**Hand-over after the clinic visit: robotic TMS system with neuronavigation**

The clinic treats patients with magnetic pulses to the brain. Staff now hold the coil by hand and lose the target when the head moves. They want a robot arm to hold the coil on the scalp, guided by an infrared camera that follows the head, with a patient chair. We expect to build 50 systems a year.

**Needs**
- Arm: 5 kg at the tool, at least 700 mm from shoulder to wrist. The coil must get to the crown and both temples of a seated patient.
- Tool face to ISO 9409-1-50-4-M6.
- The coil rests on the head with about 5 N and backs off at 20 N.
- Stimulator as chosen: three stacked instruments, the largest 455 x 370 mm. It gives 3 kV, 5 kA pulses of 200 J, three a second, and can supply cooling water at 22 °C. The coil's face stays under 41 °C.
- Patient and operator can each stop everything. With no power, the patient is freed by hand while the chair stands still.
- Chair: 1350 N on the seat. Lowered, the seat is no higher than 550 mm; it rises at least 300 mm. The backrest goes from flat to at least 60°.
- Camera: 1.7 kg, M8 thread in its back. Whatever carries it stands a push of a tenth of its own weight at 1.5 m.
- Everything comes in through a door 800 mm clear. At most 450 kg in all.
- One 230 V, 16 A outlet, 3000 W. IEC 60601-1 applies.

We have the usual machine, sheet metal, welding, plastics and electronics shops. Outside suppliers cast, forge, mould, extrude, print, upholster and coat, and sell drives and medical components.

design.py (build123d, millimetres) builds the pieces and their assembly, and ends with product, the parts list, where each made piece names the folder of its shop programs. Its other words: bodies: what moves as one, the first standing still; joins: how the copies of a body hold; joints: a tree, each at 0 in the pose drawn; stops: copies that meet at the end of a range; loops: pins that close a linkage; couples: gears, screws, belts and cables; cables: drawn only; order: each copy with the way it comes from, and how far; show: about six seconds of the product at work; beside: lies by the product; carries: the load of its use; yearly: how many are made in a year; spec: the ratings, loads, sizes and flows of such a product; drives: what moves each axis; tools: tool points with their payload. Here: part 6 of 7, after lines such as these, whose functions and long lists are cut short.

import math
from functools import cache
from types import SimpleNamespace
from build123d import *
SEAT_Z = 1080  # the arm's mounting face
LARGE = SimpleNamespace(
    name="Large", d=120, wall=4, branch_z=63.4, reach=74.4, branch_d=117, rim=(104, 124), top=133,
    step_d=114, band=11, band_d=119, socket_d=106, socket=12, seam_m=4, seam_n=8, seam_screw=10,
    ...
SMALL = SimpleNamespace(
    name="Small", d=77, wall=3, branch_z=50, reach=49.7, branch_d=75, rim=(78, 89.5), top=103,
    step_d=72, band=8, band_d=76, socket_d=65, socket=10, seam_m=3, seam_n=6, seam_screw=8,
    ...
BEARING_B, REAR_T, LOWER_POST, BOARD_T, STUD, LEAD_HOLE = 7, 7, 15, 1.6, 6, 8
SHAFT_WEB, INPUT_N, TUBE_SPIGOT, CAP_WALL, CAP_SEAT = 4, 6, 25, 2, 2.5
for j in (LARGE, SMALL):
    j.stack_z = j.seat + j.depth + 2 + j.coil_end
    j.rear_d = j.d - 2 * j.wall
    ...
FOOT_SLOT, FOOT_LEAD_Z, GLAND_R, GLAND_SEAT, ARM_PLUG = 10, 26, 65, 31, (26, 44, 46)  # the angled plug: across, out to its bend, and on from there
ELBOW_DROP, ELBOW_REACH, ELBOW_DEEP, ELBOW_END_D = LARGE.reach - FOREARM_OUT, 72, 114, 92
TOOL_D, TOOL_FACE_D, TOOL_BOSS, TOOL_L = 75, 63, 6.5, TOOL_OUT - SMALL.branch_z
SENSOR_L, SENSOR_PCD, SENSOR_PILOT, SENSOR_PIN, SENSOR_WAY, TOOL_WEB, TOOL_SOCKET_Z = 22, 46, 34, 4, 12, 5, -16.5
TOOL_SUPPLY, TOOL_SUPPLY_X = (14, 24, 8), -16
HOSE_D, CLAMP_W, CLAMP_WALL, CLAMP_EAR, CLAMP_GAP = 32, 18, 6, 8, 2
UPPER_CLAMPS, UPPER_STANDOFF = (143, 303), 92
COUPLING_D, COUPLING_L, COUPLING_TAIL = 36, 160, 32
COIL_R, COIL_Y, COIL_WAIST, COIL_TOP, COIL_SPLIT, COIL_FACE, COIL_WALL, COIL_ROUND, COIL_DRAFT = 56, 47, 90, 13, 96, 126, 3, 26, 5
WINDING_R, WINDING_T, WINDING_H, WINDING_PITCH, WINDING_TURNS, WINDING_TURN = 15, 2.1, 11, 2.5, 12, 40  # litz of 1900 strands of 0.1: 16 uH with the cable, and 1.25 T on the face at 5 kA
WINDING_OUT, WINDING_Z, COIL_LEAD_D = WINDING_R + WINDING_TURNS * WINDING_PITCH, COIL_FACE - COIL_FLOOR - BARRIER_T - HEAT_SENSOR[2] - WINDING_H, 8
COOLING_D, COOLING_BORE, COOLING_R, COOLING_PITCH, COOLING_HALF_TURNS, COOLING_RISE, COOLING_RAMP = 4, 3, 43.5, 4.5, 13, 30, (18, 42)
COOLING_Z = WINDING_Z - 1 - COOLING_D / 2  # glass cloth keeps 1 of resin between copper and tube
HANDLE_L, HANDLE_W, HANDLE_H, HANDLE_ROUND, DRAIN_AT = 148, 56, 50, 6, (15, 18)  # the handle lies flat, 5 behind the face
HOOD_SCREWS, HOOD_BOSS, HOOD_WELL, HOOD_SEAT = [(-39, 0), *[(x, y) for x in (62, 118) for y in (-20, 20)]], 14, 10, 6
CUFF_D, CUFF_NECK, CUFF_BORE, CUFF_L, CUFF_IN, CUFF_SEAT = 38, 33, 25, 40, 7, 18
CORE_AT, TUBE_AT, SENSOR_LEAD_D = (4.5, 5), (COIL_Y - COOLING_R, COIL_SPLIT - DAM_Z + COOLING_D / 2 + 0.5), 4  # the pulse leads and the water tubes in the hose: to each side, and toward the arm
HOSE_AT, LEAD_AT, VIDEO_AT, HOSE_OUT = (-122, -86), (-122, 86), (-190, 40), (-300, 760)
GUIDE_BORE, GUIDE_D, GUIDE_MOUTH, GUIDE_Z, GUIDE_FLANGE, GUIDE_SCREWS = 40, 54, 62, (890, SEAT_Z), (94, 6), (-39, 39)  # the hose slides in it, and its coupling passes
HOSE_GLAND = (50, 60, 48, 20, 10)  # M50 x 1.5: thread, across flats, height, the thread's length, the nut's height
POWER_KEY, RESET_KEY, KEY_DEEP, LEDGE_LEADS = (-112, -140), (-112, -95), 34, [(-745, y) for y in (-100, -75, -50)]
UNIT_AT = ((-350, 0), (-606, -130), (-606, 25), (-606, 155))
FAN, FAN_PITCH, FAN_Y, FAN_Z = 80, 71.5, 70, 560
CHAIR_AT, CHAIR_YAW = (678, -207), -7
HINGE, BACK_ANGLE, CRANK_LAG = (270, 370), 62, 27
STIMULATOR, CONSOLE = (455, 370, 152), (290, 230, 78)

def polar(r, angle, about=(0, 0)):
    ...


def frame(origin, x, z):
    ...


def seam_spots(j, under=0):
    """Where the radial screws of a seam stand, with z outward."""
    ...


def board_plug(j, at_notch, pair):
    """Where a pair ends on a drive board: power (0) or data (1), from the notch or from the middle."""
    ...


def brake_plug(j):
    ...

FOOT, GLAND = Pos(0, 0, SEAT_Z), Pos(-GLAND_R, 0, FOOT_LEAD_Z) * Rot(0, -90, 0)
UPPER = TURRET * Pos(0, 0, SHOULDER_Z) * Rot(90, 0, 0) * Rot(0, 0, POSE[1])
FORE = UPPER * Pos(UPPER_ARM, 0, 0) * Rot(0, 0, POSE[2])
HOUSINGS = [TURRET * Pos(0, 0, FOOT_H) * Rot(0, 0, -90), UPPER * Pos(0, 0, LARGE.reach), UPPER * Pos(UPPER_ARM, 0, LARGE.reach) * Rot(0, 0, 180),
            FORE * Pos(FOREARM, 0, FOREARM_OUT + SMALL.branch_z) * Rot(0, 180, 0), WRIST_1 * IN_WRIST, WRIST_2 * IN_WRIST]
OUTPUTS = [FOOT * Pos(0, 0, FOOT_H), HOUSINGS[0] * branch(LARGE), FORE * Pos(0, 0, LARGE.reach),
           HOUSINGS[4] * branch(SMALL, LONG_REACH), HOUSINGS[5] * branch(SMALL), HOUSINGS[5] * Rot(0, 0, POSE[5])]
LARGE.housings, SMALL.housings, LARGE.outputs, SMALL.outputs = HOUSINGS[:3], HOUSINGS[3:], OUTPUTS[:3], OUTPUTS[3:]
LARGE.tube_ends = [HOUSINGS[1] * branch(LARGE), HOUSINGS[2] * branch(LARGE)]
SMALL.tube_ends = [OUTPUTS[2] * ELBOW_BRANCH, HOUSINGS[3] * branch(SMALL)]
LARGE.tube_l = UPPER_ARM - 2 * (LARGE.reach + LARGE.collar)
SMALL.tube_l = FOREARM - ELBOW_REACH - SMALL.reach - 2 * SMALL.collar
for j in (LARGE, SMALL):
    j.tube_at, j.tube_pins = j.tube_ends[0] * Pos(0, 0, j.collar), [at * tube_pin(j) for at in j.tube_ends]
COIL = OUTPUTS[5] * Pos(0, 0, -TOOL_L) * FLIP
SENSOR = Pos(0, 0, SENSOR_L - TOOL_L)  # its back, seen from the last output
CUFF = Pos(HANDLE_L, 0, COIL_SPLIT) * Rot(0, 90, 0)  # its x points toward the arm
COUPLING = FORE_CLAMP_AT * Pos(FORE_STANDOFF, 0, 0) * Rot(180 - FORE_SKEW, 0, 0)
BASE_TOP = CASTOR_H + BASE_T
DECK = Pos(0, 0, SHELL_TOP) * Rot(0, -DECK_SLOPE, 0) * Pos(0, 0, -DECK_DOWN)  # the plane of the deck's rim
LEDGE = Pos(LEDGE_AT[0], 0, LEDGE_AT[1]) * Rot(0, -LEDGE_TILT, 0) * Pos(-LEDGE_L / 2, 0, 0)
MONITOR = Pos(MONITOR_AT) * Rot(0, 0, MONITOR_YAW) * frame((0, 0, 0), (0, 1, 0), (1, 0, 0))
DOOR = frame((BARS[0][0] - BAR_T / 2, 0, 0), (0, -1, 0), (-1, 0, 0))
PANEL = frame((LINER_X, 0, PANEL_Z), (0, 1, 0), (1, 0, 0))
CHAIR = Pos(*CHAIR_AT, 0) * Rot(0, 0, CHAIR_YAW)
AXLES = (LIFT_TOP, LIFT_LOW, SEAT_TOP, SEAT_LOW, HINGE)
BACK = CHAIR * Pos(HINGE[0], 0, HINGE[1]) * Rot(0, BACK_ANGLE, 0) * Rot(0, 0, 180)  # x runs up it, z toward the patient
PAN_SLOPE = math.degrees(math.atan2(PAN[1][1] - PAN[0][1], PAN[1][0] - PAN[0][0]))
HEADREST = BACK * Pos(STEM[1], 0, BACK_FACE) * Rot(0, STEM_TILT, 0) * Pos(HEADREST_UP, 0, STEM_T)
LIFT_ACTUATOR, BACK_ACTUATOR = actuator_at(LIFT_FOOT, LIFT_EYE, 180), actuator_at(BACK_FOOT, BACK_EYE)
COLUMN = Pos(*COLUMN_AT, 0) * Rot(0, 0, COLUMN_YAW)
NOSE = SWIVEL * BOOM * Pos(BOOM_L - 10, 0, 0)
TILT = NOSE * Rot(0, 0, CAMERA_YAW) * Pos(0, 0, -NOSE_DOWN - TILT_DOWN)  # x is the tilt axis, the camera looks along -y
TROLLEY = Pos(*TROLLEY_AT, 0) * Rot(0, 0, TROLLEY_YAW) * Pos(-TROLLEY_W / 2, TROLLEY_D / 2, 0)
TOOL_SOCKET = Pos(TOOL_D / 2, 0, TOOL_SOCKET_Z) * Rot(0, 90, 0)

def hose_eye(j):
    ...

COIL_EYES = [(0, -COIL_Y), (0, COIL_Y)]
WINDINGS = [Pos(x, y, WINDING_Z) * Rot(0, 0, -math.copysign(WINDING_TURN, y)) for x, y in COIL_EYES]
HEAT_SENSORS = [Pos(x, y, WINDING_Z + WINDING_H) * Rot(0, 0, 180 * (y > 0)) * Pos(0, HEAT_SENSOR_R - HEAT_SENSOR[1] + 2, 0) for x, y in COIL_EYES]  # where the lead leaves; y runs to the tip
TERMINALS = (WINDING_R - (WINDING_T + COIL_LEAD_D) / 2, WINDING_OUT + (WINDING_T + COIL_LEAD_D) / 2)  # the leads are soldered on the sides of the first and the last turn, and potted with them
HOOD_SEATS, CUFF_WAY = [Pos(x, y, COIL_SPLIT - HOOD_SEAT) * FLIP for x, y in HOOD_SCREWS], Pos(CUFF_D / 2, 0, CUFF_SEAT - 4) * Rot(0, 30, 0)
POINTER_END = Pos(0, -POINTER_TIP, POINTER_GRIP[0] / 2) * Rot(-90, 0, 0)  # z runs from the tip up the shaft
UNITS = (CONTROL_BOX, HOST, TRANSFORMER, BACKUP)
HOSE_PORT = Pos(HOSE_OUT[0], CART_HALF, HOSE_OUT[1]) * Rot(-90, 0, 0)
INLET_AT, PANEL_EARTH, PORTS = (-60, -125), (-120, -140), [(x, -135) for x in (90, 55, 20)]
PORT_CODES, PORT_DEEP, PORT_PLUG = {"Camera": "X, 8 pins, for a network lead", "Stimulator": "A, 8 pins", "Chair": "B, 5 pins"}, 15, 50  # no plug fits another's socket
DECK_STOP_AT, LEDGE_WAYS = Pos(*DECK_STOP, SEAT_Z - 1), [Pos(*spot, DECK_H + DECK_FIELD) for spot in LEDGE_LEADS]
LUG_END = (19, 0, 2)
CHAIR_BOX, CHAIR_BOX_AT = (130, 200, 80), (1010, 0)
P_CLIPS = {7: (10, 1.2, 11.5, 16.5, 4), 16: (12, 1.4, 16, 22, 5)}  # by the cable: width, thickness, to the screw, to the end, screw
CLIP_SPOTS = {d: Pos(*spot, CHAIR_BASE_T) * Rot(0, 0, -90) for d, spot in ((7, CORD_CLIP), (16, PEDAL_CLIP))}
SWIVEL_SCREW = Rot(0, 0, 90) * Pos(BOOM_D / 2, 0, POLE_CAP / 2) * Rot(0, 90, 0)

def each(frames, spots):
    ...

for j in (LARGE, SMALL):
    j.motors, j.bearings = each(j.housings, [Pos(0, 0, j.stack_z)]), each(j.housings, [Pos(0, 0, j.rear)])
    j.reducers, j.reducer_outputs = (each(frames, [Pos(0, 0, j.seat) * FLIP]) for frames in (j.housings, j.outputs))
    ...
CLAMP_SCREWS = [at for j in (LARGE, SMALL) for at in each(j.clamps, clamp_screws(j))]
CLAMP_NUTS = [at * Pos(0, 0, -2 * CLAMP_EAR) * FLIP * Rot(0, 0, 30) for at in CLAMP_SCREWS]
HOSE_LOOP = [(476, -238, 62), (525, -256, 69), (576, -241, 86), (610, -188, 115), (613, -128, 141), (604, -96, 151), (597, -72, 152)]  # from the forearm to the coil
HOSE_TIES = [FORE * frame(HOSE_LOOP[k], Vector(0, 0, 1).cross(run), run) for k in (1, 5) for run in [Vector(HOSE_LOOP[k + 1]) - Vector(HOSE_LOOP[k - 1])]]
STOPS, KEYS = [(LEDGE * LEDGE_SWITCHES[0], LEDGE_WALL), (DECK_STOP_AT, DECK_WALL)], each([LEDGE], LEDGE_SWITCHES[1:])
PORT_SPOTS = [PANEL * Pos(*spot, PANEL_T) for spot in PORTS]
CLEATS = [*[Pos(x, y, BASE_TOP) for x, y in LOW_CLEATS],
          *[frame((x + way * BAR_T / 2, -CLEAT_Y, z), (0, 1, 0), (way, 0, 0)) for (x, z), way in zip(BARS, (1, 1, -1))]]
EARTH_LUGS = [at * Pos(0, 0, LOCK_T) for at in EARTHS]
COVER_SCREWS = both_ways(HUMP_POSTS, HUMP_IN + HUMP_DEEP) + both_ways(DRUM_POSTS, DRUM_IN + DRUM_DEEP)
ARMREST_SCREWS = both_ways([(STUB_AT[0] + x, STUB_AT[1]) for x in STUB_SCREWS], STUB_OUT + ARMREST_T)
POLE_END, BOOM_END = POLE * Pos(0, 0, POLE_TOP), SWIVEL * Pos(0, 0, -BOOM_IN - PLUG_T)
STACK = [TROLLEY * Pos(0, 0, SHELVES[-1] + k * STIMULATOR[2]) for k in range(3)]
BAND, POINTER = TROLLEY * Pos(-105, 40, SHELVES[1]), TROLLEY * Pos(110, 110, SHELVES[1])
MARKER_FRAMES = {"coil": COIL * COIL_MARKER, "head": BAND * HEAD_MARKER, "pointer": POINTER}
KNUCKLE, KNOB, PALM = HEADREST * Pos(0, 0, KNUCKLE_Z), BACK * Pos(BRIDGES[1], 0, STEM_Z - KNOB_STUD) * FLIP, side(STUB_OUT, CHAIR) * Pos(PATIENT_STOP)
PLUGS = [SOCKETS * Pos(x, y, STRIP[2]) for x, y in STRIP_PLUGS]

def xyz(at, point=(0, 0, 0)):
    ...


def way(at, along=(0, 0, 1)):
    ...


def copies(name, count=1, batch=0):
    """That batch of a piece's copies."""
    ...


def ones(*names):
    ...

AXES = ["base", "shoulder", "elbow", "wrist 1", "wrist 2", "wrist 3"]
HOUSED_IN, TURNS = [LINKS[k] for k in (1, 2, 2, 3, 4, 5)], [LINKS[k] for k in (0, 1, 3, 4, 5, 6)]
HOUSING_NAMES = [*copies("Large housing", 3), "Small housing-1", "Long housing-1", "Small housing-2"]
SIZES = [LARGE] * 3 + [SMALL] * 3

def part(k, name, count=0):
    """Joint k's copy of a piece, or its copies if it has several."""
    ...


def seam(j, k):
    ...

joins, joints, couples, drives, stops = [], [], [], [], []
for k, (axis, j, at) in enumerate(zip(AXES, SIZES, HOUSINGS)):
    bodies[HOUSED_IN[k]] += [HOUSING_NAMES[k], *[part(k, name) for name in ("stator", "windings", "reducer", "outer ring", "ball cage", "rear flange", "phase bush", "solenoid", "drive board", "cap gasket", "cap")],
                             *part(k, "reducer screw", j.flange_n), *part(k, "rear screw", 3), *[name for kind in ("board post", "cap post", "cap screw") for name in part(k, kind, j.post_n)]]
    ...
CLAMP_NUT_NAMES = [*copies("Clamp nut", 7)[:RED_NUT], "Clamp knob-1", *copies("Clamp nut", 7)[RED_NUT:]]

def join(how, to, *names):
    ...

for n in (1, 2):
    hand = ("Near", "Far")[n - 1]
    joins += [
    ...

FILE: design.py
joins += [
    *join("weld", "Rear post-2", *copies("Shell post", 2)), *join("weld", "Front post-2", *copies("Shell post", 2, 1)), *join("glue", "Near shell-1", *copies("Cleat", 5), "Liner-1"),
    *join("glue", "Deck-1", *copies("Ledge wedge", 3)), *join("glue", "Keyboard ledge-1", *copies("Ledge wedge", 3)),
    *join("weld", "Arm plate-1", "Arm pad-1"), *join("snap", "Connector panel-1", "Mains inlet-1"), *join("rests", "Keyboard ledge-1", "Keyboard-1", "Mouse-1"),
    *join("press", "Tool flange-1", "Sensor dowel-1"), *join("glue", "Tool flange-1", "Tool supply-1"), *join("press", "Coil adapter-1", "Tool dowel-1", "Coil dowel-1"),
    *join("glue", "Coil case-1", *ones("Coil barrier", "Coil resin")), *join("glue", "Coil resin-1", "Cooling tube-1"), *join("glue", "Pointer-1", "Pointer shaft-1"),
    *[pair for k, name in enumerate(ones("Coil marker", "Head marker", "Pointer")) for pair in join("press", name, *copies("Marker ball", 4, k))],
    *join("glue", "Head band-1", "Head marker-1"), *join("rests", "Trolley shelf-2", "Head band-1", "Pointer-1"), *join("glue", "Hood band-1", "Hood mat-1"),
    *join("weld", "Chair base-1", "Base lug-1", *copies("Band post", 2)), *join("glue", "Floor cover-1", "Chair base-1", "Safety mat-1"), *join("glue", "Near drum-1", "Drum band-1"),
    *join("weld", "Seat beam-1", "Seat lug-1"), *join("weld", "Back beam-1", "Back crank-1"), *join("weld", "Link web-1", "Link lug-1"), *join("weld", "Seat pan-1", "Seat lug-1"),
    *join("weld", "Back pan-1", "Back crank-1", "Knob boss-1", "Link tie-2"), *join("glue", "Back pan-1", "Back shell-1", "Back cushion-1"), *join("glue", "Seat pan-1", "Seat cushion-1"),
    *join("press", "Boom nose-1", *copies("Nose insert", 4)), *join("press", "Coil hood-1", *copies("Coil insert", 2)), *join("press", "Coil case-1", *copies("Case insert", len(HOOD_SCREWS))),
    *join("press", "Headrest shell-1", *copies("Headrest insert", 2)),  # they are sunk in hot
    *join("glue", "Headrest shell-1", "Headrest pad-1"), *join("glue", "Foot control-1", *ones("Round key", "Small key", "Tread"), *copies("Oval key", 2)),
    *join("weld", "Pole-1", *ones("Column base", "Column front", "Pole cap")), *join("glue", "Pole-1", "Pole bush-1"), *join("glue", "Column front-1", "Pole collar-1"), *join("weld", "Boom-1", "Boom collar-1", "Boom plug-1"),
    *join("weld", "Boom plug-1", "Boom stop-1"), *join("glue", "Boom plug-1", "Boom bush-1"), *join("weld", "Pole cap-1", "Pole stop-1"), *join("glue", "Boom-1", "Boom nose-1"),
    *[pair for post in copies("Trolley post", 4) for pair in join("weld", post, *ones("Trolley base", "Trolley bin"), *copies("Trolley shelf", 3))],
    *join("press", "Power strip-1", *copies("Mains plug", 4)),  # the sockets' contact springs hold them
    *join("rests", "Trolley shelf-3", "Charging unit-1"), *join("rests", "Charging unit-1", "Stimulator-1"), *join("rests", "Stimulator-1", "Stimulator console-1"), *join("rests", "Trolley shelf-1", "Power brick-1")]


# ---------------------------------------------------------------- product: order of assembly
def put(names, at=Location(), along=(0, 0, 1), travel=60):
    return {"put": [names] if isinstance(names, str) else names, "from": way(at, along), "travel": travel}


def one_by_one(names, spots, travel=30):
    return [put(name, at, travel=travel) for name, at in zip(names, spots)]


def group(name, *steps):
    return {"group": name, "steps": list(steps)}


BELOW, X_PLUS, X_MINUS, NEAR, FAR = (0, 0, -1), (1, 0, 0), (-1, 0, 0), (0, -1, 0), (0, 1, 0)


def joint_steps(k):
    j, at = SIZES[k], HOUSINGS[k]

    def rear(*names):
        return put([part(k, name) for name in names], at, travel=j.top)
    return group(
        f"{AXES[k]} joint", put(HOUSING_NAMES[k], at), put([part(k, "stator"), part(k, "windings")], at, BELOW if j is LARGE else (0, 0, 1), j.top),
        group(f"{AXES[k]} gear", rear("reducer", "reducer output", "wave generator"), rear("rotor shaft"), put(part(k, "input screw", INPUT_N), at), rear("rotor")),
        put(f"@{AXES[k]} gear", at, BELOW, j.top), put(part(k, "reducer screw", j.flange_n), at, BELOW),
        group(f"{AXES[k]} output", rear("output flange"), rear("cable tube"), put(part(k, "mouth bush"), at, BELOW)), put(f"@{AXES[k]} output", at, BELOW, j.top), put(part(k, "output screw", j.output_n), at, BELOW),
        rear("rear flange"), put(part(k, "rear screw", 3), at), rear("inner ring", "outer ring", "ball cage"), rear("phase bush"), rear("solenoid", "plunger"), put(f"Catch head-{k + 1}", at),
        rear("spring seat"), *[put(name, at) for name in part(k, "wave spring", j.springs)], *[rear(name) for name in ("star wheel", "circlip", "code disc", "tube bush", "magnet ring")],
        put(part(k, "board post", j.post_n), at), rear("drive board"), put(part(k, "cap post", j.post_n), at), rear("cap gasket"))


def seam_steps(j, k):
    *screws, flat = seam(j, k)
    return [*one_by_one(screws, each([j.seams[k]], seam_spots(j))), {"put": [flat], "in_place": "opened"}]


def hang_joint(k):
    """A joint goes with its output flange into the socket before it."""
    return [put(part(k, "wear ring"), OUTPUTS[k]), joint_steps(k), put(f"@{AXES[k]} joint", OUTPUTS[k]), *seam_steps(SIZES[k], k % 3)]


def hang_on_output(k, what):
    """The next link goes with its socket over a joint's output flange."""
    return [put(part(k, "wear ring"), OUTPUTS[k], BELOW), put(what, OUTPUTS[k], BELOW), *seam_steps(SIZES[k], k % 3)]


def tube_steps(j, tube, pins, k):
    start, end = j.tube_ends
    return [group(tube, put(f"{tube}-1"), put(f"{j.name} tube end-1", start, BELOW), put(f"{j.name} tube end-2", end, BELOW), *one_by_one(pins, j.tube_pins)), put(f"@{tube}", start), *seam_steps(j, 3),
            joint_steps(k), put(f"@{AXES[k]} joint", end, BELOW), *seam_steps(j, 4)]


def castor_steps(batch):
    return [put([f"Castor {kind}-{4 * batch + n + 1}" for kind in ("head", "fork", "wheel")], along=BELOW) for n in range(4)] + [put(copies("Castor nut", 4, batch), travel=20)]


def from_both_sides(name, count=1, at=CHAIR, first=0, travel=60):
    return [put(copies(name, count, first + n), at, along, travel) for n, along in enumerate((NEAR, FAR))]


def near_and_far(kind, at=CHAIR, travel=120):
    return [put(f"Near {kind}-1", at, NEAR, travel), put(f"Far {kind}-1", at, FAR, travel)]


def axle_steps(k):
    return [put(copies("Pivot shim", 2, 2 * k), CHAIR, *(((1, 0, 3), 300) if AXLES[k] == HINGE else (X_MINUS, 25))), put(f"Axle-{k + 1}", CHAIR, NEAR, 260), *from_both_sides("Pivot shim", first=4 * k + 2, travel=20), put(copies("Axle clip", 2, k), CHAIR, X_MINUS, 25)]


PIN_WAYS = ((0, 0, 400), (-700, 0, -40), (0, 0, -400), (-500, 0, 0))


def pin_steps(k):
    return [{"put": [f"Actuator pin-{k + 1}"], "path": [xyz(Rot(0, 0, CHAIR_YAW), (0, 50, 0)), xyz(Rot(0, 0, CHAIR_YAW), PIN_WAYS[k])]}, put(f"Pin clip-{k + 1}", CHAIR, X_MINUS, 20)]


cart_steps = [
    put("Cart base-1"), put([*copies("Rear post", 2), *copies("Front post", 2)]), put(copies("Top rail", 2)), put(copies("Cross bar", 3), along=X_MINUS), put(copies("Cheek", 2), travel=300),
    put("Stand bar-1", travel=200), put("Arm plate-1"), put("Arm pad-1"), put(copies("Shell post", 4), along=FAR), put(copies("Panel post", 4), along=X_PLUS), put(copies("Brake lug", 2)), put(copies("Foot dowel", 2)),
    put("Hose guide-1", along=BELOW, travel=170), {"put": copies("Guide screw", 2), "path": [[0, 0, -400], [-800, 0, 0]]},
    *[put([f"Lock castor {kind}-{n + 1}" for kind in ("stem", "cam", "fork", "wheel")], along=BELOW, travel=90) for n in range(4)], put(copies("Castor screw", 8), travel=20),
    put("Control box-1", along=NEAR, travel=600), put("Transformer-1", along=X_MINUS, travel=10), *[{"put": [name], "path": [[0, 0, 70], [0, 400 * to, 0]]} for name, to in (("Host computer-1", -1), ("Backup supply-1", 1))],
    *[{"put": names, "path": [[0, 0, 500], [0, -700, 0]]} for names in (copies("Unit screw", 8), ["Earth lock washer-1"], ["Earth lug-1"], ["Earth screw-1"])],
    *[step for n in (1, 2) for step in (group(f"brake rod {n}", put(f"Brake rod-{n}"), put(f"Brake pedal-{n}")), put(f"@brake rod {n}", along=X_MINUS, travel=830))], put(copies("Rod pin", 4), travel=30),
    *one_by_one(copies("Cleat", 5), CLEATS), *one_by_one(copies("Cleat washer", 5), CLEATS), *one_by_one(copies("Cleat screw", 5), CLEATS, 35),
    put("Near shell-1", along=NEAR, travel=400), put("Liner-1", along=FAR, travel=700),
    group("panel", put("Connector panel-1", PANEL), put(["Earth screw-2", "Mains inlet-1", *[f"{unit} socket-1" for unit in PORT_CODES]], PANEL), put(copies("Socket nut", 3), PANEL, BELOW),
          *[put(name, PANEL, BELOW) for name in ("Earth lock washer-2", "Earth lug-2", "Earth nut-1")]),
    put("@panel", PANEL), put(copies("Panel screw", 4), PANEL), put([f"{unit} plug-1" for unit in PORT_CODES], PANEL, travel=15),
    group("deck", put("Deck-1"), put("Stop button-2"), put("Stop nut-2", along=BELOW)), put("@deck", travel=200), put("Monitor arm-1", travel=200), {"put": ["Stand nut-1"], "path": [[0, 0, -300], [-800, 0, 0]]},
    group("far shell", put("Far shell-1"), put("Hose gland-1", HOSE_PORT), put("Gland nut-1", HOSE_PORT, BELOW)), put("@far shell", along=FAR, travel=400), put(copies("Shell screw", 4), along=FAR), *from_both_sides("Side blister", at=Location()),
    group("door", put("Door-1"), put(copies("Fan", 2), DOOR, BELOW), put(copies("Fan screw", 8), DOOR), put(copies("Fan nut", 8), DOOR, BELOW)),
    put("@door", DOOR), put(copies("Door washer", 4), DOOR), put(copies("Door screw", 4), DOOR), put(copies("Ledge wedge", 3)),
    group("ledge", put("Keyboard ledge-1"), put(ones("Stop button", "Power key", "Reset key"), LEDGE), put(["Stop nut-1", *copies("Key nut", 2)], LEDGE, BELOW)), put("@ledge"), put(ones("Keyboard", "Mouse")),
    put("Monitor-1", MONITOR, BELOW), put(copies("Monitor screw", 4), MONITOR, travel=15)]
coil_steps = group(  # the hose's leads and tube come through the cuff, and are joined up and potted in the open case; it is closed last, and tried at 12 kV
    "coil", put("Coil case-1"), put(copies("Case insert", len(HOOD_SCREWS)), COIL, BELOW), put("Hose cuff-1", COIL, BELOW), put("Coil barrier-1", COIL, BELOW), put(copies("Heat sensor", 2), COIL, BELOW),
    put(copies("Coil winding", 2), COIL, BELOW), {"put": ["Cooling tube-1"], "in_place": "wound"}, {"put": ["Coil resin-1"], "in_place": "poured"},
    group("hood", put("Coil hood-1"), put(copies("Coil insert", 2), COIL, BELOW)), put("@hood", COIL, BELOW), put(copies("Hood screw", len(HOOD_SCREWS)), COIL, BELOW, 100))
arm_steps = [
    put("Arm foot-1"), put(copies("Foot screw", 4), travel=100), put("Arm socket-1", GLAND, travel=12), put("Arm plug-1", GLAND, travel=15), *hang_joint(0), *hang_joint(1), *tube_steps(LARGE, "Upper arm tube", copies("Tube pin", 2), 2),
    *hang_on_output(2, "Elbow adapter-1"), *tube_steps(SMALL, "Forearm tube", copies("Tube pin", 2, 1), 3), joint_steps(4), *hang_on_output(3, "@wrist 2 joint"), joint_steps(5), *hang_on_output(4, "@wrist 3 joint"),
    group("tool flange", put("Tool flange-1"), put("Sensor dowel-1", COIL), put("Force sensor-1", COIL), put([*copies("Sensor screw", 4), "Tool supply-1"], COIL, BELOW), put("Tool socket-1", OUTPUTS[5] * TOOL_SOCKET)),
    *hang_on_output(5, "@tool flange"), *[step for k, at in enumerate(HOUSINGS) for step in (put(part(k, "cap"), at), put(part(k, "cap screw", SIZES[k].post_n), at))],
    group("adapter", put("Coil adapter-1"), put(ones("Tool dowel", "Coil dowel"), COIL), put("Coil marker-1", COIL, BELOW), put(copies("Marker screw", 2), COIL, BELOW), put(copies("Marker ball", 4), MARKER_FRAMES["coil"])),
    put("@adapter", COIL), put(copies("Tool screw", 4), COIL), coil_steps, put("@coil", COIL, FAR, 170), put(copies("Coil screw", 2), COIL, BELOW, 20),
    put(ones("Coupling tail", "Hose coupling"), COUPLING, travel=30), *[put(name, at * hose_eye(j), NEAR) for j, names in ((LARGE, copies("Upper arm clamp", 4)), (SMALL, copies("Forearm clamp", 2))) for name, at in zip(names, j.clamp_halves)],
    *one_by_one(copies("Clamp screw", 8), CLAMP_SCREWS), *one_by_one(CLAMP_NUT_NAMES, CLAMP_NUTS, 20), {"put": copies("Hose tie", 2), "in_place": "tied"}]
chair_steps = [
    put("Chair base-1"), put([*copies("Lift bracket", 2), "Base lug-1"]), *from_both_sides("Hood post", 2), put("Chair controller-1"), put(copies("Controller screw", 2)),
    put(copies("Band post", 2)), put(ones("Cord clip", "Lead clip")), put(ones("Cord screw", "Clip screw")), *[put(f"Earth {name}-3") for name in ("lock washer", "lug", "screw")], put("Floor cover-1"), put("Safety mat-1"),
    put(ones("Lift actuator", "Lift motor", "Lift rod"), LIFT_ACTUATOR), *pin_steps(0),
    group("lower links", put("Link tie-1"), *from_both_sides("Lower link"), put(["Pivot bush-3", "Pivot bush-7"], CHAIR, NEAR), put(["Pivot bush-4", "Pivot bush-8"], CHAIR, FAR)),
    put("@lower links", travel=200), *axle_steps(1),
    group("upper links", put("Link web-1"), put("Link lug-1", along=BELOW), *from_both_sides("Upper link"), put(["Pivot bush-1", "Pivot bush-5"], CHAIR, NEAR), put(["Pivot bush-2", "Pivot bush-6"], CHAIR, FAR)),
    put("@upper links", travel=200), *axle_steps(0), *pin_steps(1),
    group("seat frame", put("Seat pan-1"), put("Seat beam-1", along=BELOW), put([*copies("Seat rail", 2), "Seat lug-1"], CHAIR * Rot(0, -PAN_SLOPE, 0), BELOW), *from_both_sides("Armrest stub"), *from_both_sides("Drum post", 2), put(copies("Hip plate", 2)),
          put(ones("Back actuator", "Back motor", "Back rod"), BACK_ACTUATOR), *pin_steps(2)),
    put("@seat frame", travel=300), *axle_steps(2), *axle_steps(3),
    group("back frame", put("Back pan-1"), put(["Back beam-1", "Link tie-2"], BACK, BELOW), put([*copies("Back arm", 2), "Back crank-1"], BACK, BELOW), put(copies("Stem bridge", 2), BACK), put("Knob boss-1", BACK, BELOW),
          *from_both_sides("Pivot bush", first=8), put("Headrest stem-1", BACK, X_PLUS, 260), put("Stem stop-1", BACK, BELOW)),
    put("@back frame", CHAIR, X_MINUS, 150), *axle_steps(4), *pin_steps(3),
    put("Back shell-1", BACK, BELOW, 120), put("Back cushion-1", BACK), put(ones("Headrest knob", "Knob stud"), KNOB),
    group("headrest", put("Headrest shell-1"), put(copies("Headrest insert", 2), HEADREST, BELOW), put("Headrest pad-1", HEADREST), put(ones("Headrest knuckle", "Knuckle bracket"), HEADREST, BELOW),
          put(copies("Headrest screw", 2), HEADREST, BELOW)), put("@headrest", HEADREST, travel=40), put(copies("Knuckle screw", 2), HEADREST, BELOW),
    *from_both_sides("Apron washer", 2), *from_both_sides("Link apron", travel=300), *from_both_sides("Apron screw", 2, travel=300),
    *[put(f"{hand} hip pad-{n}", CHAIR, along, 10) for n in (1, 2) for hand, along in (("Near", NEAR), ("Far", FAR))], put("Seat cushion-1", CHAIR, (1, 0, 2), 150), *near_and_far("drum"), put("Drum band-1", CHAIR, X_MINUS), *near_and_far("hood"), put("Hood band-1", CHAIR, X_PLUS),
    put(copies("Band screw", 2), travel=14), put("Band screw-3", CHAIR, X_PLUS), {"put": ["Hood mat-1"], "path": [[0, 0, 5], xyz(Rot(0, 0, CHAIR_YAW), (0, -500, 0))]},
    *one_by_one(copies("Cover screw", 8), COVER_SCREWS),
    *[step for hand, along in (("Near", NEAR), ("Far", FAR)) for step in (group(f"{hand} armrest", put(f"{hand} armrest-1"), put(f"{hand} arm pad-1")), put(f"@{hand} armrest", CHAIR, along))],
    *one_by_one(copies("Armrest screw", 4), ARMREST_SCREWS, 55), *one_by_one(copies("Screw cap", 4), ARMREST_SCREWS), put("Patient stop-1", PALM),
    put("Foot control-1"), put([*ones("Round key", "Small key", "Tread"), *copies("Oval key", 2)])]
column_steps = [
    put("Column base-1"), put("Pole-1"), put("Column side-1"), put(ones("Column rear", "Column grip"), COLUMN, X_PLUS), put("Column front-1", travel=600), put("Column side-2", COLUMN, X_PLUS), put("Pole collar-1", travel=480),
    group("pole cap", put("Pole cap-1"), put("Pole stop-1", along=BELOW)), put("@pole cap", travel=90), put("Pole bush-1", along=BELOW, travel=30), *castor_steps(0), put("Friction washer-1"),
    group("boom plug", put("Boom plug-1"), put("Boom stop-1", along=BELOW)),
    group("boom", put("Boom-1"), put("Boom collar-1", along=BELOW, travel=110), put("@boom plug", along=BELOW), put("Boom bush-1", along=BELOW), put("Boom nose-1", NOSE, X_PLUS, 90), put(copies("Nose insert", 4), NOSE, BELOW)),
    put("@boom", travel=120), put(ones("Swivel screw", "Swivel tip"), POLE_END * SWIVEL_SCREW),
    put(ones("Tilt head", "Tilt cradle"), TILT, BELOW, 12), put(copies("Tilt screw", 4), TILT, BELOW), put(["Camera-1", *copies("Camera window", 3)], TILT, NEAR)]
trolley_steps = [
    put("Trolley base-1"), put(copies("Trolley post", 4)), put("Trolley bin-1", travel=600), put(copies("Trolley shelf", 3), travel=450), put([*copies("Bin rail", 2), *copies("Bumper", 4)], TROLLEY, NEAR), *castor_steps(1),
    group("head marker", put("Head band-1"), put("Head marker-1", MARKER_FRAMES["head"]), put(copies("Marker ball", 4, 1), MARKER_FRAMES["head"])), put("@head marker", TROLLEY, NEAR, 350),
    group("pointer", put("Pointer-1"), put("Pointer shaft-1", POINTER * POINTER_END, BELOW, 110), put(copies("Marker ball", 4, 2))), put("@pointer", TROLLEY, NEAR, 400),
    put("Charging unit-1"), put("Stimulator-1"), put("Stimulator console-1"), put("Power brick-1", TROLLEY, NEAR, 120), put("Power strip-1"), put(copies("Mains plug", 4))]

# ---------------------------------------------------------------- product: leads
def lead(d, finish, *legs):
    """Each leg is a body, a place and points in that place."""
    stations = [(body, Vector(xyz(at, point))) for body, at, *points in legs for point in points]
    runs = [b - a for (_, a), (_, b) in zip(stations, stations[1:])]
    return {"d": d, "finish": finish, "through": [[body, list(point), list((a + b).normalized())] for (body, point), a, b in zip(stations, [runs[0], *runs], [*runs, runs[-1]])]}


def backward(legs):
    return [(body, at, *points[::-1]) for body, at, *points in legs[::-1]]


def arch(j, start, end):
    """From a plug on the board, over and down past it."""
    top = j.board_z + BOARD_T
    high = min(math.dist(start, end) / 2, j.top - CAP_WALL - top - 3)
    return [(*[a + (b - a) * (1 - math.cos(t)) / 2 for a, b in zip(start, end)], top + 1 + high * math.sin(t)) for t in (k * math.pi / 4 for k in range(5))]


def apart(pair):
    return 2 if pair else -2


def by_notch(k, pair):
    """From the board, down the notch and into the branch."""
    j, y = SIZES[k], apart(pair)
    x, r = j.rear_d / 2, 3 * j.wires[0]
    return [(HOUSED_IN[k], HOUSINGS[k], *arch(j, board_plug(j, True, pair), (x - j.notch / 2, y)), (x - j.notch / 4, y, j.rear + REAR_T / 2), (x - 0.3, y, j.branch_z + r),
             (x - 0.3 + 0.3 * r, y, j.branch_z + 0.3 * r), (x - 0.3 + r, y, j.branch_z))]


def by_middle(k, pair):
    """From the board, through the hollow joint."""
    j, y = SIZES[k], apart(pair)
    return [(HOUSED_IN[k], HOUSINGS[k], *arch(j, board_plug(j, False, pair), (0, y))), (TURNS[k], HOUSINGS[k], (0, y, j.rear), (0, y, 8))]


def joint_leads(k):
    """The motor's three phases and the solenoid's pair: each comes up through a notch in the board's rim, to its plug."""
    j, at, body = SIZES[k], HOUSINGS[k], HOUSED_IN[k]
    top, rim = j.rear + REAR_T, j.board_d / 2

    def phase(n):
        near, hole, notch, plug = (polar(n * (j.phase_d + 0.05), j.leads_at + 90, polar(r, j.leads_at)) for r in (j.neck - 3, j.leads_r, rim - 1.8, j.motor_plug_r + 2))
        return (*near, j.stack_z + j.stack + j.coil_end), (*hole, top - 1), (*notch, j.board_z - 3), *arch(j, notch, plug)

    def brake(n):
        notch, plug = (polar(0.6 * n, j.brake_at + 90, spot) for spot in (polar(rim - 1, j.brake_at), brake_plug(j)))
        return (*polar(j.solenoid_r + 1 + 0.6 * n, j.solenoid_at + 10), top + 0.8), (*notch, top + 6), *arch(j, notch, plug)
    return [*[lead(j.phase_d, finish, (body, at, *phase(n))) for n, finish in enumerate(("yellow plastic", "brown plastic", "grey plastic"), -1)],
            *[lead(1, "white plastic", (body, at, *brake(n))) for n in (-1, 1)]]


SUPPLY_LEADS = TOOL_SUPPLY_X + TOOL_SUPPLY[0] / 2


def arm_leads(pair):
    y, finish, large, small = apart(pair), ("red plastic", "blue plastic")[pair], LARGE.wires[pair], SMALL.wires[pair]
    elbow = ("forearm", OUTPUTS[2], (0, y, -ELBOW_DROP + 30), (30, y, -ELBOW_DROP), (ELBOW_REACH + 60, y, -ELBOW_DROP))
    tool = ("tool", OUTPUTS[5], (0, y, -12), (0, y, SENSOR.position.Z - 2.5)) if pair else ("tool", OUTPUTS[5], (0, y, -9), (-3, y, -16), (SUPPLY_LEADS, y, -19))
    return [lead(large, finish, *by_middle(0, pair), ("floor", FOOT, (0, y, FOOT_LEAD_Z + 30), (-30, y, FOOT_LEAD_Z), (8 - GLAND_R, y, FOOT_LEAD_Z))),
            lead(large, finish, *by_notch(0, pair), *backward(by_middle(1, pair))), lead(large, finish, *by_notch(1, pair), *backward(by_notch(2, pair))),
            lead(small, finish, *by_middle(2, pair), elbow, *backward(by_notch(3, pair))),
            *[lead(small, finish, *by_middle(k, pair), *backward(by_notch(k + 1, pair))) for k in (3, 4)], lead(small, finish, *by_middle(5, pair), tool)]


def floor_lead(d, *points, finish="black rubber"):
    return lead(d, finish, ("floor", ROOM, *points))


def top_of(k, x=0, y=0, above=0):
    return UNIT_AT[k][0] + x, UNIT_AT[k][1] + y, BASE_TOP + UNITS[k][2] + above


def unit_lead(d, a, b, high):
    """It arches from the top of one unit to the top of another."""
    return floor_lead(d, a, (*a[:2], high - 45), ((a[0] + b[0]) / 2, (a[1] + b[1]) / 2, high), (*b[:2], high - 45), b)


def to_port(port, start, rise):
    """From a unit's top to the back of one of the panel's sockets."""
    y, z = PORTS[port][0], start[2] + rise
    return lead(6, "black rubber", ("floor", ROOM, start, (*start[:2], z), (-235, y, z), (-200, y, z - 45), (-198, y, 500), (-198, y, 410)), ("floor", PORT_SPOTS[port], (0, 0, -PORT_DEEP - 25), (0, 0, -PORT_DEEP)))


def from_port(port):
    return "floor", PORT_SPOTS[port], (0, 0, PORT_PLUG), (0, 0, PORT_PLUG + 25)


def through_clip(d):
    return [xyz(CHAIR * CLIP_SPOTS[d], (0, y, d / 2 + P_CLIPS[d][1])) for y in (-d - 2, d + 2)]


def cord(k, *points):
    return floor_lead(7, xyz(PLUGS[k], (0, 0, 34)), xyz(PLUGS[k], (0, 0, 60)), *points)


ROOM, HOSE, EARTH, INLET = Location(), "#1a1b1e rubber", "#7ba53a plastic", PANEL * Pos(INLET_AT)
HOSE_Z = LARGE.reach + LARGE.branch_z


HOSE_WAYS = [
    (("floor", STACK[1], (-STIMULATOR[0] / 2, -60, 75), (-STIMULATOR[0] / 2 - 60, -64, 72)), ("floor", ROOM, (-290, 570, 830)), ("floor", HOSE_PORT, *[(0, 0, z) for z in (90, HOSE_GLAND[2], 0, -40)]),
     ("floor", ROOM, (-345, 190, 745), (-450, 125, 715), (-560, 70, 690), (-590, -20, 680), (-510, -84, 690), (-360, -86, 735)),  # a slack loop, which pays out through the guide
     ("floor", Pos(HOSE_AT), (-110, 0, 788), (-32, 0, 832), *[(0, 0, z) for z in (GUIDE_Z[0] + 20, GUIDE_Z[0] + 60, GUIDE_Z[1] - 60, GUIDE_Z[1] - 10)]),
     ("upper arm", UPPER, (-112, 36, HOSE_Z), (-63, 78, HOSE_Z), (20, 94, HOSE_Z), *[(x + dx, UPPER_STANDOFF, HOSE_Z) for x in UPPER_CLAMPS for dx in (-15, 15)], (390, 94, HOSE_Z - 6), (462, 72, HOSE_Z - 24)),
     ("forearm", COUPLING, (0, 0, COUPLING_TAIL + COUPLING_L + 25), (0, 0, COUPLING_TAIL + COUPLING_L))),
    (("forearm", COUPLING, (0, 0, -CLAMP_W), (0, 0, -50)), ("forearm", FORE, (375, -117, 60), (425, -192, 60), HOSE_LOOP[0]), ("tool", FORE, *HOSE_LOOP[1:-1]),
     ("tool", COIL * CUFF, (0, 0, CUFF_L), (0, 0, CUFF_SEAT)))]


def in_hose(across, up):
    """The legs of a lead that lies so far off the middle of the coil's hose, from the coupling to the cuff."""
    wings = Vector(way(COIL, FAR))
    return [(body, frame(point, wings - Vector(run) * wings.dot(Vector(run)), run), (across, up, 0)) for body, point, run in lead(HOSE_D, HOSE, *HOSE_WAYS[1])["through"]]


def pulse_lead(k):
    """It runs without a joint from the coupling to a winding's outer turn."""
    y, z = math.copysign(CORE_AT[0], COIL_EYES[k][1]), COIL_SPLIT - CORE_AT[1]
    return lead(COIL_LEAD_D, "red plastic", *in_hose(y, CORE_AT[1]), ("tool", COIL, (HANDLE_L - 20, y, z), (80, 1.3 * y, z - 4), (64, 1.7 * y, z - 4), (51, 2.4 * y, z - 1), (42, 3 * y, z + 8)),
                ("tool", COIL * WINDINGS[k], *[(TERMINALS[1], 0, z) for z in (0, WINDING_H - 1)]))


LINK_FOOT = polar(TERMINALS[0], WINDING_TURN, COIL_EYES[0])

SENSOR_LEAD = [  # from the stimulator, along the hose and through the cuff
    ("floor", STACK[1], (50, STIMULATOR[1] / 2, 60), (50, 260, 20)), ("floor", TROLLEY, (50, 290, 500), (60, 270, 30), (120, 0, 3)), ("floor", ROOM, (330, 680, 30), (322, 600, 230), (320, 330, 560), (335, 60, 860)),
    ("tool", HOSE_TIES[0], (-20, 0, 0)), ("tool", FORE, (564, -225, 84), (591, -182, 114), (594, -131, 139)), ("tool", HOSE_TIES[1], (-20, 0, 0)), ("tool", COIL * CUFF * CUFF_WAY, (0, 0, 8), (0, 0, 0), (0, 0, -16)), ("tool", COIL * CUFF, (10, 0, -12), (14, 0, -40))]
# Supply rails, and what hangs on them:
#   230 V 16 A from the socket strip: cart (10 A, by its fused inlet and the 1600 VA transformer), chair controller, charging unit, console's supply.
#     The transformer feeds the control box (630 W, and 1300 for seconds) and the backup supply, which carries the host alone (250 W): 1550 at most.
#     The power key wakes control box, backup supply and host, or shuts them down in turn. With the inlet's switch off, box and arm are dead at once, and the backup supply has the host shut down and then turns itself off.
#     The cart's frame, its panel and the chair's base each have an earth screw of their own.
#   48 V, 12 A and 25 A peak, from the control box: the arm's lead and its 30 A plug, then the red pair from board to board. Each board's bridge drives its motor by three phase leads (peak 12.5 A large,
#     5.5 A small), its brake switch pulses the solenoid by the white pair, and it reads both encoders on its underside. The blue pair is the RS-485 bus, with a TVS array at each plug. Each pair is drawn as one round lead
#   24 V, limited to 1 A, from the module in the tool flange, which hangs on the last board: the tool socket and the force sensor. The sensor is on the bus;
#     by it the control box holds the coil on the head with 5 N, and backs off at 20 N on any part of the coil.
#   The two stop buttons and the patient's (by the chair controller and its lead) each open both of the control box's safety relays. Two leads, plugged in at the panel, stop stimulator and chair at once;
#     the drives ramp down, and after 0.3 s the 48 V drops and all six catches spring out. The reset key closes the relays again. The first of those leads also triggers the pulses; the second keeps the chair still
#     while the coil is at the head. After a stop or a mains failure the patient is freed by hand: with its two thumb screws out, the coil slides off sideways, in the plane of its face.
#   12 V 1 A from the host to the fans; 20 V 1.5 A and video from the host to the monitor; 48 V 0.3 A and data from the host to the camera. Keyboard and mouse run on their own cells.
#   24 V 6 A from the chair controller to each actuator, as long as a key of the foot control is held; the mats under the drums and on the hood stop the seat from coming down on a foot or a hand.
#   3 kV, 5 kA pulses from the stimulator to the two windings in series: 200 J a pulse, ringing at 6 kHz. The litz has 5.7 mOhm there, so 12 J stay as heat, or 36 W at 3 pulses a second. Up to the coupling the leads
#     are drawn as one cable, and the water's two tubes not at all, simplified. The stimulator pumps deionised water at 22 C through the tube on the windings, and the face runs 13 K over it.
#     The heat sensors' lead is tied along the hose and ends at the stimulator's cut-out, which acts at 40 C on the copper: the face then stays under 41 C at any rate of pulses.
cables = [
    *arm_leads(0), *arm_leads(1), *[one for k in range(6) for one in joint_leads(k)],
    lead(10, "black rubber", ("floor", ROOM, top_of(0, 90, 110), top_of(0, 90, 110, 100), (-245, 102, 780), (-185, 92, 835), (-132, LEAD_AT[1], 890), (*LEAD_AT, 950), (*LEAD_AT, SEAT_Z - 35), (*LEAD_AT, SEAT_Z - 12)),
         ("floor", FOOT, (-121, 83, 3), (-117, 75, 16), (-111, 61, 24), (-GLAND_R - ARM_PLUG[1], ARM_PLUG[2], FOOT_LEAD_Z))),
    *[lead(1.6, finish, ("tool", OUTPUTS[5], start, bend, end)) for finish, start, bend, end in (
        ("red plastic", (SUPPLY_LEADS, 2, -20), (-3.5, -1, -22), (-2.5, -2, SENSOR.position.Z - 2.5)), ("red plastic", (SUPPLY_LEADS, -8, -19), (12, -7, -18), (TOOL_D / 2 - 7, -2, TOOL_SOCKET_Z)),
        ("blue plastic", (3, 0, SENSOR.position.Z - 2.5), (6, 1, -19), (TOOL_D / 2 - 7, 2, TOOL_SOCKET_Z)))],
    *[lead(HOSE_D, HOSE, *legs) for legs in HOSE_WAYS], lead(18, "black plastic", *HOSE_WAYS[0]), pulse_lead(0), pulse_lead(1), *[lead(COOLING_D, "white plastic", *in_hose(way * TUBE_AT[0], TUBE_AT[1])) for way in (-1, 1)],
    lead(COIL_LEAD_D, "red plastic", ("tool", COIL, (*LINK_FOOT, WINDING_Z + WINDING_H - 1), *[(LINK_FOOT[0], *polar(-LINK_FOOT[1], 180 + 22.5 * k, (0, COOLING_Z))) for k in range(9)],
                                      (LINK_FOOT[0], -LINK_FOOT[1], WINDING_Z + WINDING_H - 1))),  # from one winding's inner turn to the other's
    lead(SENSOR_LEAD_D, "black rubber", *SENSOR_LEAD),  # its sheath, and each sensor's pair in it
    *[lead(1.4, "white plastic", *SENSOR_LEAD, ("tool", COIL, (60, y / 20, 79), (36, 0.35 * y, 78), (14, y, 78)), ("tool", COIL * at, *[(0, 0, z) for z in (-30, -16, 0)])) for at, (_, y) in zip(HEAT_SENSORS, COIL_EYES)],
    cord(0, (380, 280, 90), (440, 130, 4), (580, 130, 12), (590, 230, 12), (440, 232, 12), (310, 205, 4), (290, 130, 4), (400, 60, 4), (560, 110, 20), (640, 130, 4), (590, 10, 4), (500, -80, 4), (400, -20, 12),
         (320, -30, 4), (250, -100, 30), (150, -150, 230), xyz(INLET, (0, -13.5, 90)), xyz(INLET, (0, -13.5, -10))),
    floor_lead(7, xyz(INLET, (0, 8, -20)), (-185, INLET_AT[0], 430), (-195, INLET_AT[0], 570), (-300, -70, 630), (-520, 0, 615), top_of(2, 20, 0, 120), top_of(2, 20)),
    floor_lead(3, xyz(INLET, (0, -16, -20)), (-165, INLET_AT[0], 330), (-195, 5, 170), *[xyz(EARTH_LUGS[0] * Pos(x, 0, x / 4), LUG_END) for x in (20, 0)], finish=EARTH),
    floor_lead(3, xyz(INLET, (-8, -16, -20)), (-160, -78, 358), *[xyz(EARTH_LUGS[1] * Pos(x, 0, x / 2), LUG_END) for x in (16, 0)], finish=EARTH),
    unit_lead(7, top_of(2, -30, 30), top_of(3, -30, -20), 410), unit_lead(7, top_of(2, 55, 45), top_of(0, -90, 130), 655), unit_lead(7, top_of(3, -60, 20), top_of(1, -60, 30), 520),
    unit_lead(5, top_of(1, 60, 0), top_of(0, -90, -150), 650), unit_lead(4, top_of(3, 40, 20), top_of(0, -90, 175), 655), unit_lead(4, top_of(3, -75, -10), top_of(1, -75, 10), 545),  # network; remote on and off; USB
    *[floor_lead(5, top_of(0, -90 + 20 * k, -180), top_of(0, -100 + 20 * k, -178, 35 + 10 * k), (-600, -125 + 12 * k, 640 + 8 * k), *[xyz(DECK * way_up, (0, 0, z)) for z in (-60, -15, 0, 15)], xyz(at, (10, across, -deep - 29)),
                 *[xyz(at, (0, 0, z)) for z in (-deep - 17, -deep)]) for k, (way_up, at, across, deep) in enumerate(zip(LEDGE_WAYS, (STOPS[0][0], *KEYS), (40, 25, 18), (47, KEY_DEEP, KEY_DEEP)))],
    floor_lead(5, top_of(0, 100, 190), top_of(0, 100, 190, 150), (-215, 190, 830), (-110, 188, 900), *[xyz(STOPS[1][0], (0, 0, z)) for z in (-90, -47)]),
    *[floor_lead(1.6, top_of(1, -40, 55 + apart(k)), top_of(1, -40, 55 + apart(k), 50), *[xyz(DOOR, (y - apart(k), FAN_Z, z)) for z in (-60, -25)], finish=finish)
      for y in (-FAN_Y, FAN_Y) for k, finish in enumerate(("red plastic", "black plastic"))],
    floor_lead(6, top_of(1, 20, 40), top_of(1, 20, 40, 160), (-300, 20, 740), (-205, VIDEO_AT[1], 850), (*VIDEO_AT, 930), (*VIDEO_AT, 970), (*VIDEO_AT, 1010), (*VIDEO_AT, 1060), (-250, 38, 1140), xyz(MONITOR, (30, -150, 70)), xyz(MONITOR, (30, -150, 35))),
    to_port(0, top_of(1, 45, 60), 200), to_port(1, top_of(0, 60, 70), 60), to_port(2, top_of(0, 60, 30), 60),
    lead(6, "black rubber", from_port(1), ("floor", ROOM, (60, 170, 290), (190, 340, 120), (230, 560, 3)), ("floor", TROLLEY, (340, 0, 3), (330, 270, 30), (120, 290, 500)),
         ("floor", STACK[1], (110, 260, 20), (110, STIMULATOR[1] / 2, 60))),
    lead(6, "black rubber", from_port(2), ("floor", ROOM, (60, 90, 290), (210, 150, 100), (420, 130, 3), (900, 190, 3)),
         ("floor", CHAIR, (470, 320, 3), (500, 250, 70), (520, 190, 72), (600, 170, 50), (900, 168, 45), (1005, 140, 60), (1020, CHAIR_BOX[1] / 2, 70))),
